**Background**

Builders of motor drives need a finned heat sink for their power modules. It hangs, fins down, in an opening in the drive's chassis. The drive's own fans blow air along it through a duct. Module positions differ between customers, so it is sold undrilled. Cost matters at a middle level: buyers compare prices, but an overheated drive costs them more.

**Goals**

- Carry away 1,500 W with the module face at most 60 K above the inlet air.
- Pass the fans' 200 m³/h at a pressure drop of no more than 100 Pa.
- Take six standard 62 mm modules, each 106.4 x 61.4 mm, held by M6 screws at 93 x 48 mm. The screws need 9 mm of solid metal wherever a module may sit.
- Give the modules a face flat to 0.05 mm in any 100 mm, with a roughness of Ra 1.6.
- Weigh no more than 8 kg, so that one person can fit it.
- Let dust be blown out from one end.

**Constraints**

- The chassis opening is 217 mm wide and 335 mm long, with air flowing along its length. The sink rests on the two long rims and needs at least 10 mm of overlap on each for clamps. The drive seals the short ends.
- The duct floor lies 73 mm below the rims. Above the chassis there is room 260 mm wide.
- The metal runs from -40 to 125 °C. Surfaces must allow an earth bond without scraping.
- Hands will sometimes close on the sides of the sink during fitting.
- Volume is 5,000 a year.
- The maker is a heat-sink shop that saws, presses and mills bought metal sections. Its section supplier refuses dies for gaps more than twenty times as deep as they are wide. Parts may be loaded by hand, but not fitted individually.

# The design

**1. What the air allows**

The duct leaves 73 mm below the rims. I use 71 mm for the fins, so 2 mm stays free at the tips. The sink is 330 mm long, which leaves 5 mm in the opening.

Some air slips past the tips and sides. With the fins chosen below, about 5 m/s remains in the channels, or 0.052 m³/s. The air itself then warms by 1,500 / (1.1 x 1,005 x 0.052) = 26 K. That leaves 34 K for the step from metal to air and for spreading heat under the modules.

**2. Fin pitch: heat against pressure**

I choose 1.2 mm fins at 4 mm pitch, which gives 2.8 mm gaps. There are 51 of these fins and a thicker one at each side, making 52 channels.

- Surface: 52 x 2 x 0.071 x 0.33 = 2.4 m².
- Film: 7.5 x 0.028 / 0.0056 = about 37 W/m²K in laminar flow.
- At a fin efficiency of 0.68, the metal sits 1,500 / (37 x 2.4 x 0.68) = about 25 K above the air.
- Friction: 12 x 0.00002 x 0.33 x 5 / 0.0028² = 51 Pa, plus about 20 Pa at entry and exit.

A 6 mm pitch gives only 34 channels and 1.6 m². The metal-to-air step grows to about 55 K, and the total to about 80 K. A 3 mm pitch raises friction alone to about 140 Pa. Both fail.

Fins 1.6 mm thick at the same pitch would add 51 x 0.4 x 71 x 330 mm³ of aluminium, or 1.3 kg, and break the mass limit.

**3. One piece or many**

The gaps are 71 / 2.8 = 25 times as deep as wide, beyond what the supplier will extrude. At his limit of twenty, the gap is 3.55 mm and 44 channels fit the opening. The sum then comes to about 60 K, which leaves nothing for spreading. So the base and the 51 thin fins are made apart and joined.

Everything is aluminium 6063-T6. It extrudes well and conducts about 200 W/mK. With one alloy throughout, the joints don't work loose through unequal expansion between -40 and 125 °C. Copper of the same shape would weigh over 23 kg.

**4. Holding 51 fins without fitting each one**

Glue would cost little heat. A 0.1 mm film over some 0.13 m² of joint adds about 1 K. But it means dosing 51 grooves, waiting for a cure and trusting a bond that ages. A plain press fit needs closer widths than extrusion gives.

I swage the base onto the fins instead:

- Each foot is a dovetail 3 mm deep. It widens by 0.25 mm a side, and its corners are rounded to R0.4, so on the 1.2 mm fins it is 1.63 mm at its widest.
- Their extruded groove is 1.8 mm wide, so a fin drops in with 0.17 mm of play. With the groove held to 0.1 mm and the foot to 0.05 mm, it still enters at the worst fit, but with only 0.02 mm to spare.
- The land between grooves is 2.2 mm wide. An extruded notch, 1.8 mm deep, parts it into two jaws and leads the swaging disc.
- The disc opens the notch to a 25-degree track 2.6 mm deep. That is the level of the foot's widest line, so the jaws close over the dovetail and wedge it onto the floor.

The squeezed jaws grow 0.4 mm along the fin, below the plane of the flanges.

**5. The base between modules and rims**

The base is 14 mm thick. Above the 3 mm grooves, 11 mm stays solid for M6 threads.

It is 245 mm wide and the fin pack is 210.8 mm, which leaves an overhang of 17.1 mm each side. With the pack centred, each flange overlaps its rim by 14 mm. The side fins clear the rims by 3.1 mm a side. With the sink pushed fully over, the short side keeps 14 - 3.1 - 0.5 = 10.4 mm of flat contact. A base 244 mm wide would keep only 9.9 mm.

Two modules across take 212.8 mm and three along take 184.2 mm, so six fit. The face has no holes. The metal stays bare for the earth bond.

**6. Sides that get handled**

The two outer fins are 2 mm thick, which makes them (2 / 1.2)³ = 4.6 times as stiff as the others. They are extruded in one with the base.

Swaged in, a side fin could start to open its joint at about 0.3 N per mm at the tip, or 30 N over a hand's 100 mm. Holding 7 kg between two hands by friction takes more: 35 / 0.4 = about 87 N from each, at a friction of 0.4. A solid root 2 mm thick yields only at 170 x 2² / 6 / 71 = 1.6 N per mm, or 160 N over the hand.

At 87 N the tip bends by 0.87 x 71³ / (3 x 69,000 x 2³ / 12) = about 2.3 mm. The next fin is 2.8 mm away.

**7. Making it at 5,000 a year**

- **Base:** extruded with side fins, grooves and notches, stretched, aged and sawn. The side fins make its die dearer. The grooves and notches are at most about 2.1 times as deep as wide, so the die's tongues last. It carries 1.5 mm of stock on the module face and 1 mm on each end.
- **Fins, 255,000 a year:** each is extruded with its foot, aged, sawn to 330 mm and brushed. Walls are above 1 mm and tips are fully round.
- **Joined sink:** milled after swaging, because swaging bows the base. I estimate a bow of up to 0.8 mm, still to be tested; the stock is there to absorb it.
- **Bought parts:** none beyond the extruded sections. The drive builder supplies modules, grease, clamps and the earth lug with its toothed washer.

**8. Order of assembly**

1. Deburr and degrease the base and fins.
2. Lay the base in the fixture with its grooves up.
3. Stand a fin in each groove. End combs hold the fins upright and in line, 1 mm short of each sawn end of the base.
4. Press on the tips to keep the feet seated, and run the discs along all 52 channels.
5. Carry the sink by its flanges with the fins hanging. Clamp it without pulling the bow flat.
6. Mill the ends of the base and, with packing strips behind them, of its side fins. Rough and finish the module face, and chamfer its edges by 0.4 mm.
7. Brush the ends, wash out the channels, check flatness unclamped and pull a sample fin.

**9. Check against the brief**

| Target | Verdict |
|---|---|
| Face at most 60 K above inlet air | To be tested. The sum gives about 51 K at the outlet end with the heat spread evenly, leaving 9 K for joints and spreading. Six modules side by side cover only 184 of the 330 mm, so spreading must first be worked out with them at the outlet end; if it needs more than is left, the base must be thicker |
| At most 100 Pa | To be tested; about 70 Pa by the sum |
| Six 62 mm modules | Met |
| 9 mm of metal for M6 | Met: 11 mm. Holes must stop short of the grooves |
| Flat to 0.05 mm in 100 mm, Ra 1.6 | To be tested on milled sinks, both loose and clamped to the rims, as the flanges keep the bow. A lengthwise bow of 0.8 mm, if clamped straight, would put 0.8 x (100 / 330)² = 0.07 mm into 100 mm; unless the tests rule that out, the flanges' undersides must be milled too |
| At most 8 kg | Met: about 7.06 kg, from (3,370 + 4,555) mm² of section x 330 mm x 2.7 g/cm³ |
| Dust blown out from one end | Met: straight channels, open at both ends |
| Opening 217 x 335 mm, duct 73 mm deep | Met: 210.8 mm wide over the side fins, 330 mm long, 71 mm deep |
| 10 mm of overlap on each rim | Not shown with tolerances: 10.4 mm of flat contact at nominal sizes, inside the flange's rounded edge, on the short side with the sink pushed fully over. The widths of base and fin pack may together come out only 0.8 mm small; the section supplier has to confirm that, or the base must be wider |
| 260 mm of width above the chassis | Met: 245 mm |
| -40 to 125 °C | To be tested for joint grip; one alloy throughout |
| Earth bond without scraping | Met: bare metal, with a toothed washer under the lug to bite through the natural oxide |
| Hands closing on the sides | To be tested: a side fin's solid root takes 160 N from a hand, against about 87 N to hold the sink, but its tip then comes within 0.5 mm of the next fin |
| Die gaps at most twenty times as deep as wide | Met: about 2.1 times at worst, in the base's notches |
| No individual fitting | To be tested: fins drop in at the nominal sizes, but the worst fit leaves 0.02 mm of play over 330 mm of length |
| 5,000 a year | To be tested: about 20 sinks a working day through swaging and milling |
| Middle cost | Not costed: dies, sections, swaging and milling have to be priced before release |

**Weak spots**

- The jaws are only about 0.9 mm thick at the root. They yield at roughly 170 x 0.9² / 6 = 23 N·mm per mm of length. A push at the tips, 71 mm out, of about 0.3 N per mm can therefore start to open a joint. The solid side fins keep hands at the sides off these joints, but fingers can still reach the tips from below. The sink should be lifted by its flanges. A grip test has to show that the side fins don't bend onto the next fin; if they do, they must be thicker.
- In the two outer channels the disc presses on solid metal beside a side fin's root, which may lean the fin. The first sinks have to show that it stays upright.
- Thin fins bend if knocked. They can be straightened but not replaced.
- Gaps of 2.8 mm collect dust and need blowing out.

design.py (build123d, millimetres) builds the pieces and their assembly, and ends with product, the parts list, where each made piece names the folder of its shop programs. Its other words: bodies: what moves as one, the first standing still; joins: how the copies of a body hold; order: each copy with the way it comes from, and how far; set: formed after fitting; part_of: the larger machine; yearly: how many are made in a year; spec: the ratings, loads, sizes and flows of such a product; tools: tool points with their payload.

FILE: design.py
"""Inserted-fin heat sink: extruded fins swaged into the grooves of an extruded base."""
from math import radians, sin, tan

from build123d import *


MATERIAL = "aluminium 6063-T6"

WIDTH = 245
LENGTH = 330
HEIGHT = 85
BASE_T = 14
FLATNESS = 0.05  # of the module face in any 100, as power modules need
EDGE_BREAK = 0.4
FLANGE_R = 0.5

FIN_COUNT = 51  # between the two side fins
FIN_PITCH = 4
FIN_T = 1.2
SIDE_T = 2  # extruded in one with the base, as hands close on the side fins
SIDE_R = 0.25  # corners at the root of a side fin
FLARE = 0.25  # a foot widens by this a side from the groove's mouth to its floor, a dovetail
SOLE_R = 0.4  # corners of a foot and of its groove's floor

GROOVE_PLAY = 0.1  # the sole's round corners bring it to 0.17
GROOVE_DEPTH = 3
NOTCH_DEPTH = 1.8  # an extruded notch parts each land into two jaws and leads the swaging disc
NOTCH_ANGLE = 10
TRACK_DEPTH = GROOVE_DEPTH - SOLE_R  # the disc spreads the jaws down to the foot's widest line
TRACK_ANGLE = 25  # its rim moves 1.4 times the metal that fills the groove
ROOT_R = 0.3  # root of notch and track
JAW_R = 0.25  # the jaws' round tips lead the foot in
JAW_RISE = 0.4  # squeezed between disc and foot, the jaws grow along the fin

FIN_FREE = HEIGHT - BASE_T
GAP = FIN_PITCH - FIN_T
SEATS_W = FIN_COUNT * FIN_PITCH
PACK_W = SEATS_W + GAP + 2 * SIDE_T
SIDE_X = (PACK_W - SIDE_T) / 2
FLANGE_X = (WIDTH + PACK_W) / 4

FIN_PLACES = GridLocations(FIN_PITCH, 0, FIN_COUNT, 1).locations
UPRIGHT = (Align.CENTER, Align.MIN)


def fin_section(t):
    """A round tip, a smooth blade and the dovetail foot."""
    with BuildSketch() as section:
        with Locations((0, t / 2)):
            Circle(t / 2)
            Rectangle(t, FIN_FREE - t / 2, align=UPRIGHT)
        with Locations((0, FIN_FREE)):
            Polygon((-t / 2, 0), (t / 2, 0), (t / 2 + FLARE, GROOVE_DEPTH), (-t / 2 - FLARE, GROOVE_DEPTH), align=None)
        fillet(section.vertices().group_by(Axis.Y)[-1], SOLE_R)
    return section.sketch


def groove_section(t):
    """The open groove for a fin of thickness t."""
    with BuildSketch() as section:
        Rectangle(t + 2 * FLARE + GROOVE_PLAY, GROOVE_DEPTH, align=UPRIGHT)
        fillet(section.vertices().group_by(Axis.Y)[-1], SOLE_R)
    return section.sketch


def vee_section(depth, angle):
    """The round-rooted vee between the two jaws of a land."""
    half = radians(angle / 2)
    apex = depth - ROOT_R + ROOT_R / sin(half)
    x = (apex + JAW_RISE) * tan(half)
    with BuildSketch() as section:
        Polygon((-x, -JAW_RISE), (x, -JAW_RISE), (0, apex), align=None)
        fillet(section.vertices().sort_by(Axis.Y)[-1], ROOT_R)
    return section.sketch


def seat_section(t, thickness, vee, swaged):
    """The strip of the base that holds one fin: a groove between two jaws."""
    groove = Pos(0, -FIN_FREE) * fin_section(t) if swaged else groove_section(t)
    with BuildSketch() as section:
        Rectangle(t + GAP, thickness, align=UPRIGHT)
        if swaged:
            Rectangle(t + GAP, JAW_RISE, align=(Align.CENTER, Align.MAX))
        add(groove, mode=Mode.SUBTRACT)
        with GridLocations(t + GAP, 0, 2, 1):
            add(vee, mode=Mode.SUBTRACT)
        fillet(section.vertices().group_by(Axis.Y)[0], JAW_R)
    return section.sketch


def base_section(thickness=BASE_T, swaged=True):
    """Two flanges with side fins and a row of seats: jaws open as extruded, or closed on the fins' feet."""
    vee = vee_section(TRACK_DEPTH, TRACK_ANGLE) if swaged else vee_section(NOTCH_DEPTH, NOTCH_ANGLE)
    seat = seat_section(FIN_T, thickness, vee, swaged)
    with BuildSketch() as section:
        with Locations((SEATS_W / 2, 0)):
            Rectangle((WIDTH - SEATS_W) / 2, thickness, align=Align.MIN)
            add(vee, mode=Mode.SUBTRACT)
        fillet(section.vertices().group_by(Axis.Y)[0].sort_by(Axis.X)[-1], FLANGE_R)
        with Locations((SIDE_X, SIDE_T / 2 - FIN_FREE)):
            Circle(SIDE_T / 2)
            Rectangle(SIDE_T, FIN_FREE, align=UPRIGHT)  # runs into the flange
        fillet(section.vertices().group_by(Axis.Y)[1].sort_by(Axis.X)[:3], SIDE_R)
        mirror(about=Plane.YZ)
        with Locations(*FIN_PLACES):
            add(seat)
    return section.sketch


def make_base(swaged=True):
    """Heat spreader: grooves below, a side fin and a flange at each side, the module face on top."""
    section = base_section(swaged=swaged)
    with BuildPart() as base:
        with BuildSketch(Plane.XZ):
            add(section)
        extrude(amount=LENGTH / 2, both=True)
        chamfer(base.faces().sort_by(Axis.Z)[-1].edges(), EDGE_BREAK)
    return base.part


def make_fin():
    """Extruded fin; the jaws wedge its foot onto the floor of a groove."""
    section = fin_section(FIN_T)
    with BuildPart() as fin:
        with BuildSketch(Plane.XZ):
            add(section)
        extrude(amount=LENGTH / 2, both=True)
    return fin.part


if __name__ == "__main__":
    base, fin = make_base(), make_fin()
    assembly = Compound(children=[
        Location((0, 0, FIN_FREE)) * base,  # Base-1
        *[place * fin for place in FIN_PLACES],  # Fin
    ])

FINS = [f"Fin-{n + 1}" for n in range(FIN_COUNT)]

product = {
    "name": "Inserted-fin aluminium heat sink",
    "yearly": 5000,
    "part_of": "motor drive",
    "pieces": {
        # Swaging bows the base, so its module face and ends are milled with the fins in
        "Base": {"folder": "base", "material": MATERIAL, "finish": "aluminium", "set": True},
        "Fin": {"folder": "fin", "material": MATERIAL, "finish": "aluminium"},
    },
    "bodies": {"sink": ["Base-1", *FINS]},
    "joins": [["Base-1", name, "stake"] for name in FINS],
    # The base lies grooves up; the fins drop into the fixture's end combs, which hold them upright and in line
    "order": [
        {"put": ["Base-1"]},
        {"put": FINS, "from": [0, 0, -1], "travel": 20},
    ],
    "spec": {
        "size": [LENGTH, WIDTH, HEIGHT],
        "grams": 7060,
        "watts_lost": 1500,  # the modules' loss, which the sink carries away
        "cooling": "forced air, 5 m/s in the channels",  # from the drive's own fan and duct
        # Left undrilled: the installer taps for the modules and the earth lug, and clamps the flanges.
        "mates": [
            ["Base-1", "plain thermal face", [0, 0, HEIGHT], [0, 0, 1]],
            *[["Base-1", "chassis flange", [x, 0, FIN_FREE], [0, 0, -1]] for x in (-FLANGE_X, FLANGE_X)],
        ],
        "swap": {"pull": [0, 0, 1], "grip": "Base-1", "release": "the drive's flange clamps", "live": False, "tools": True},
    },
}
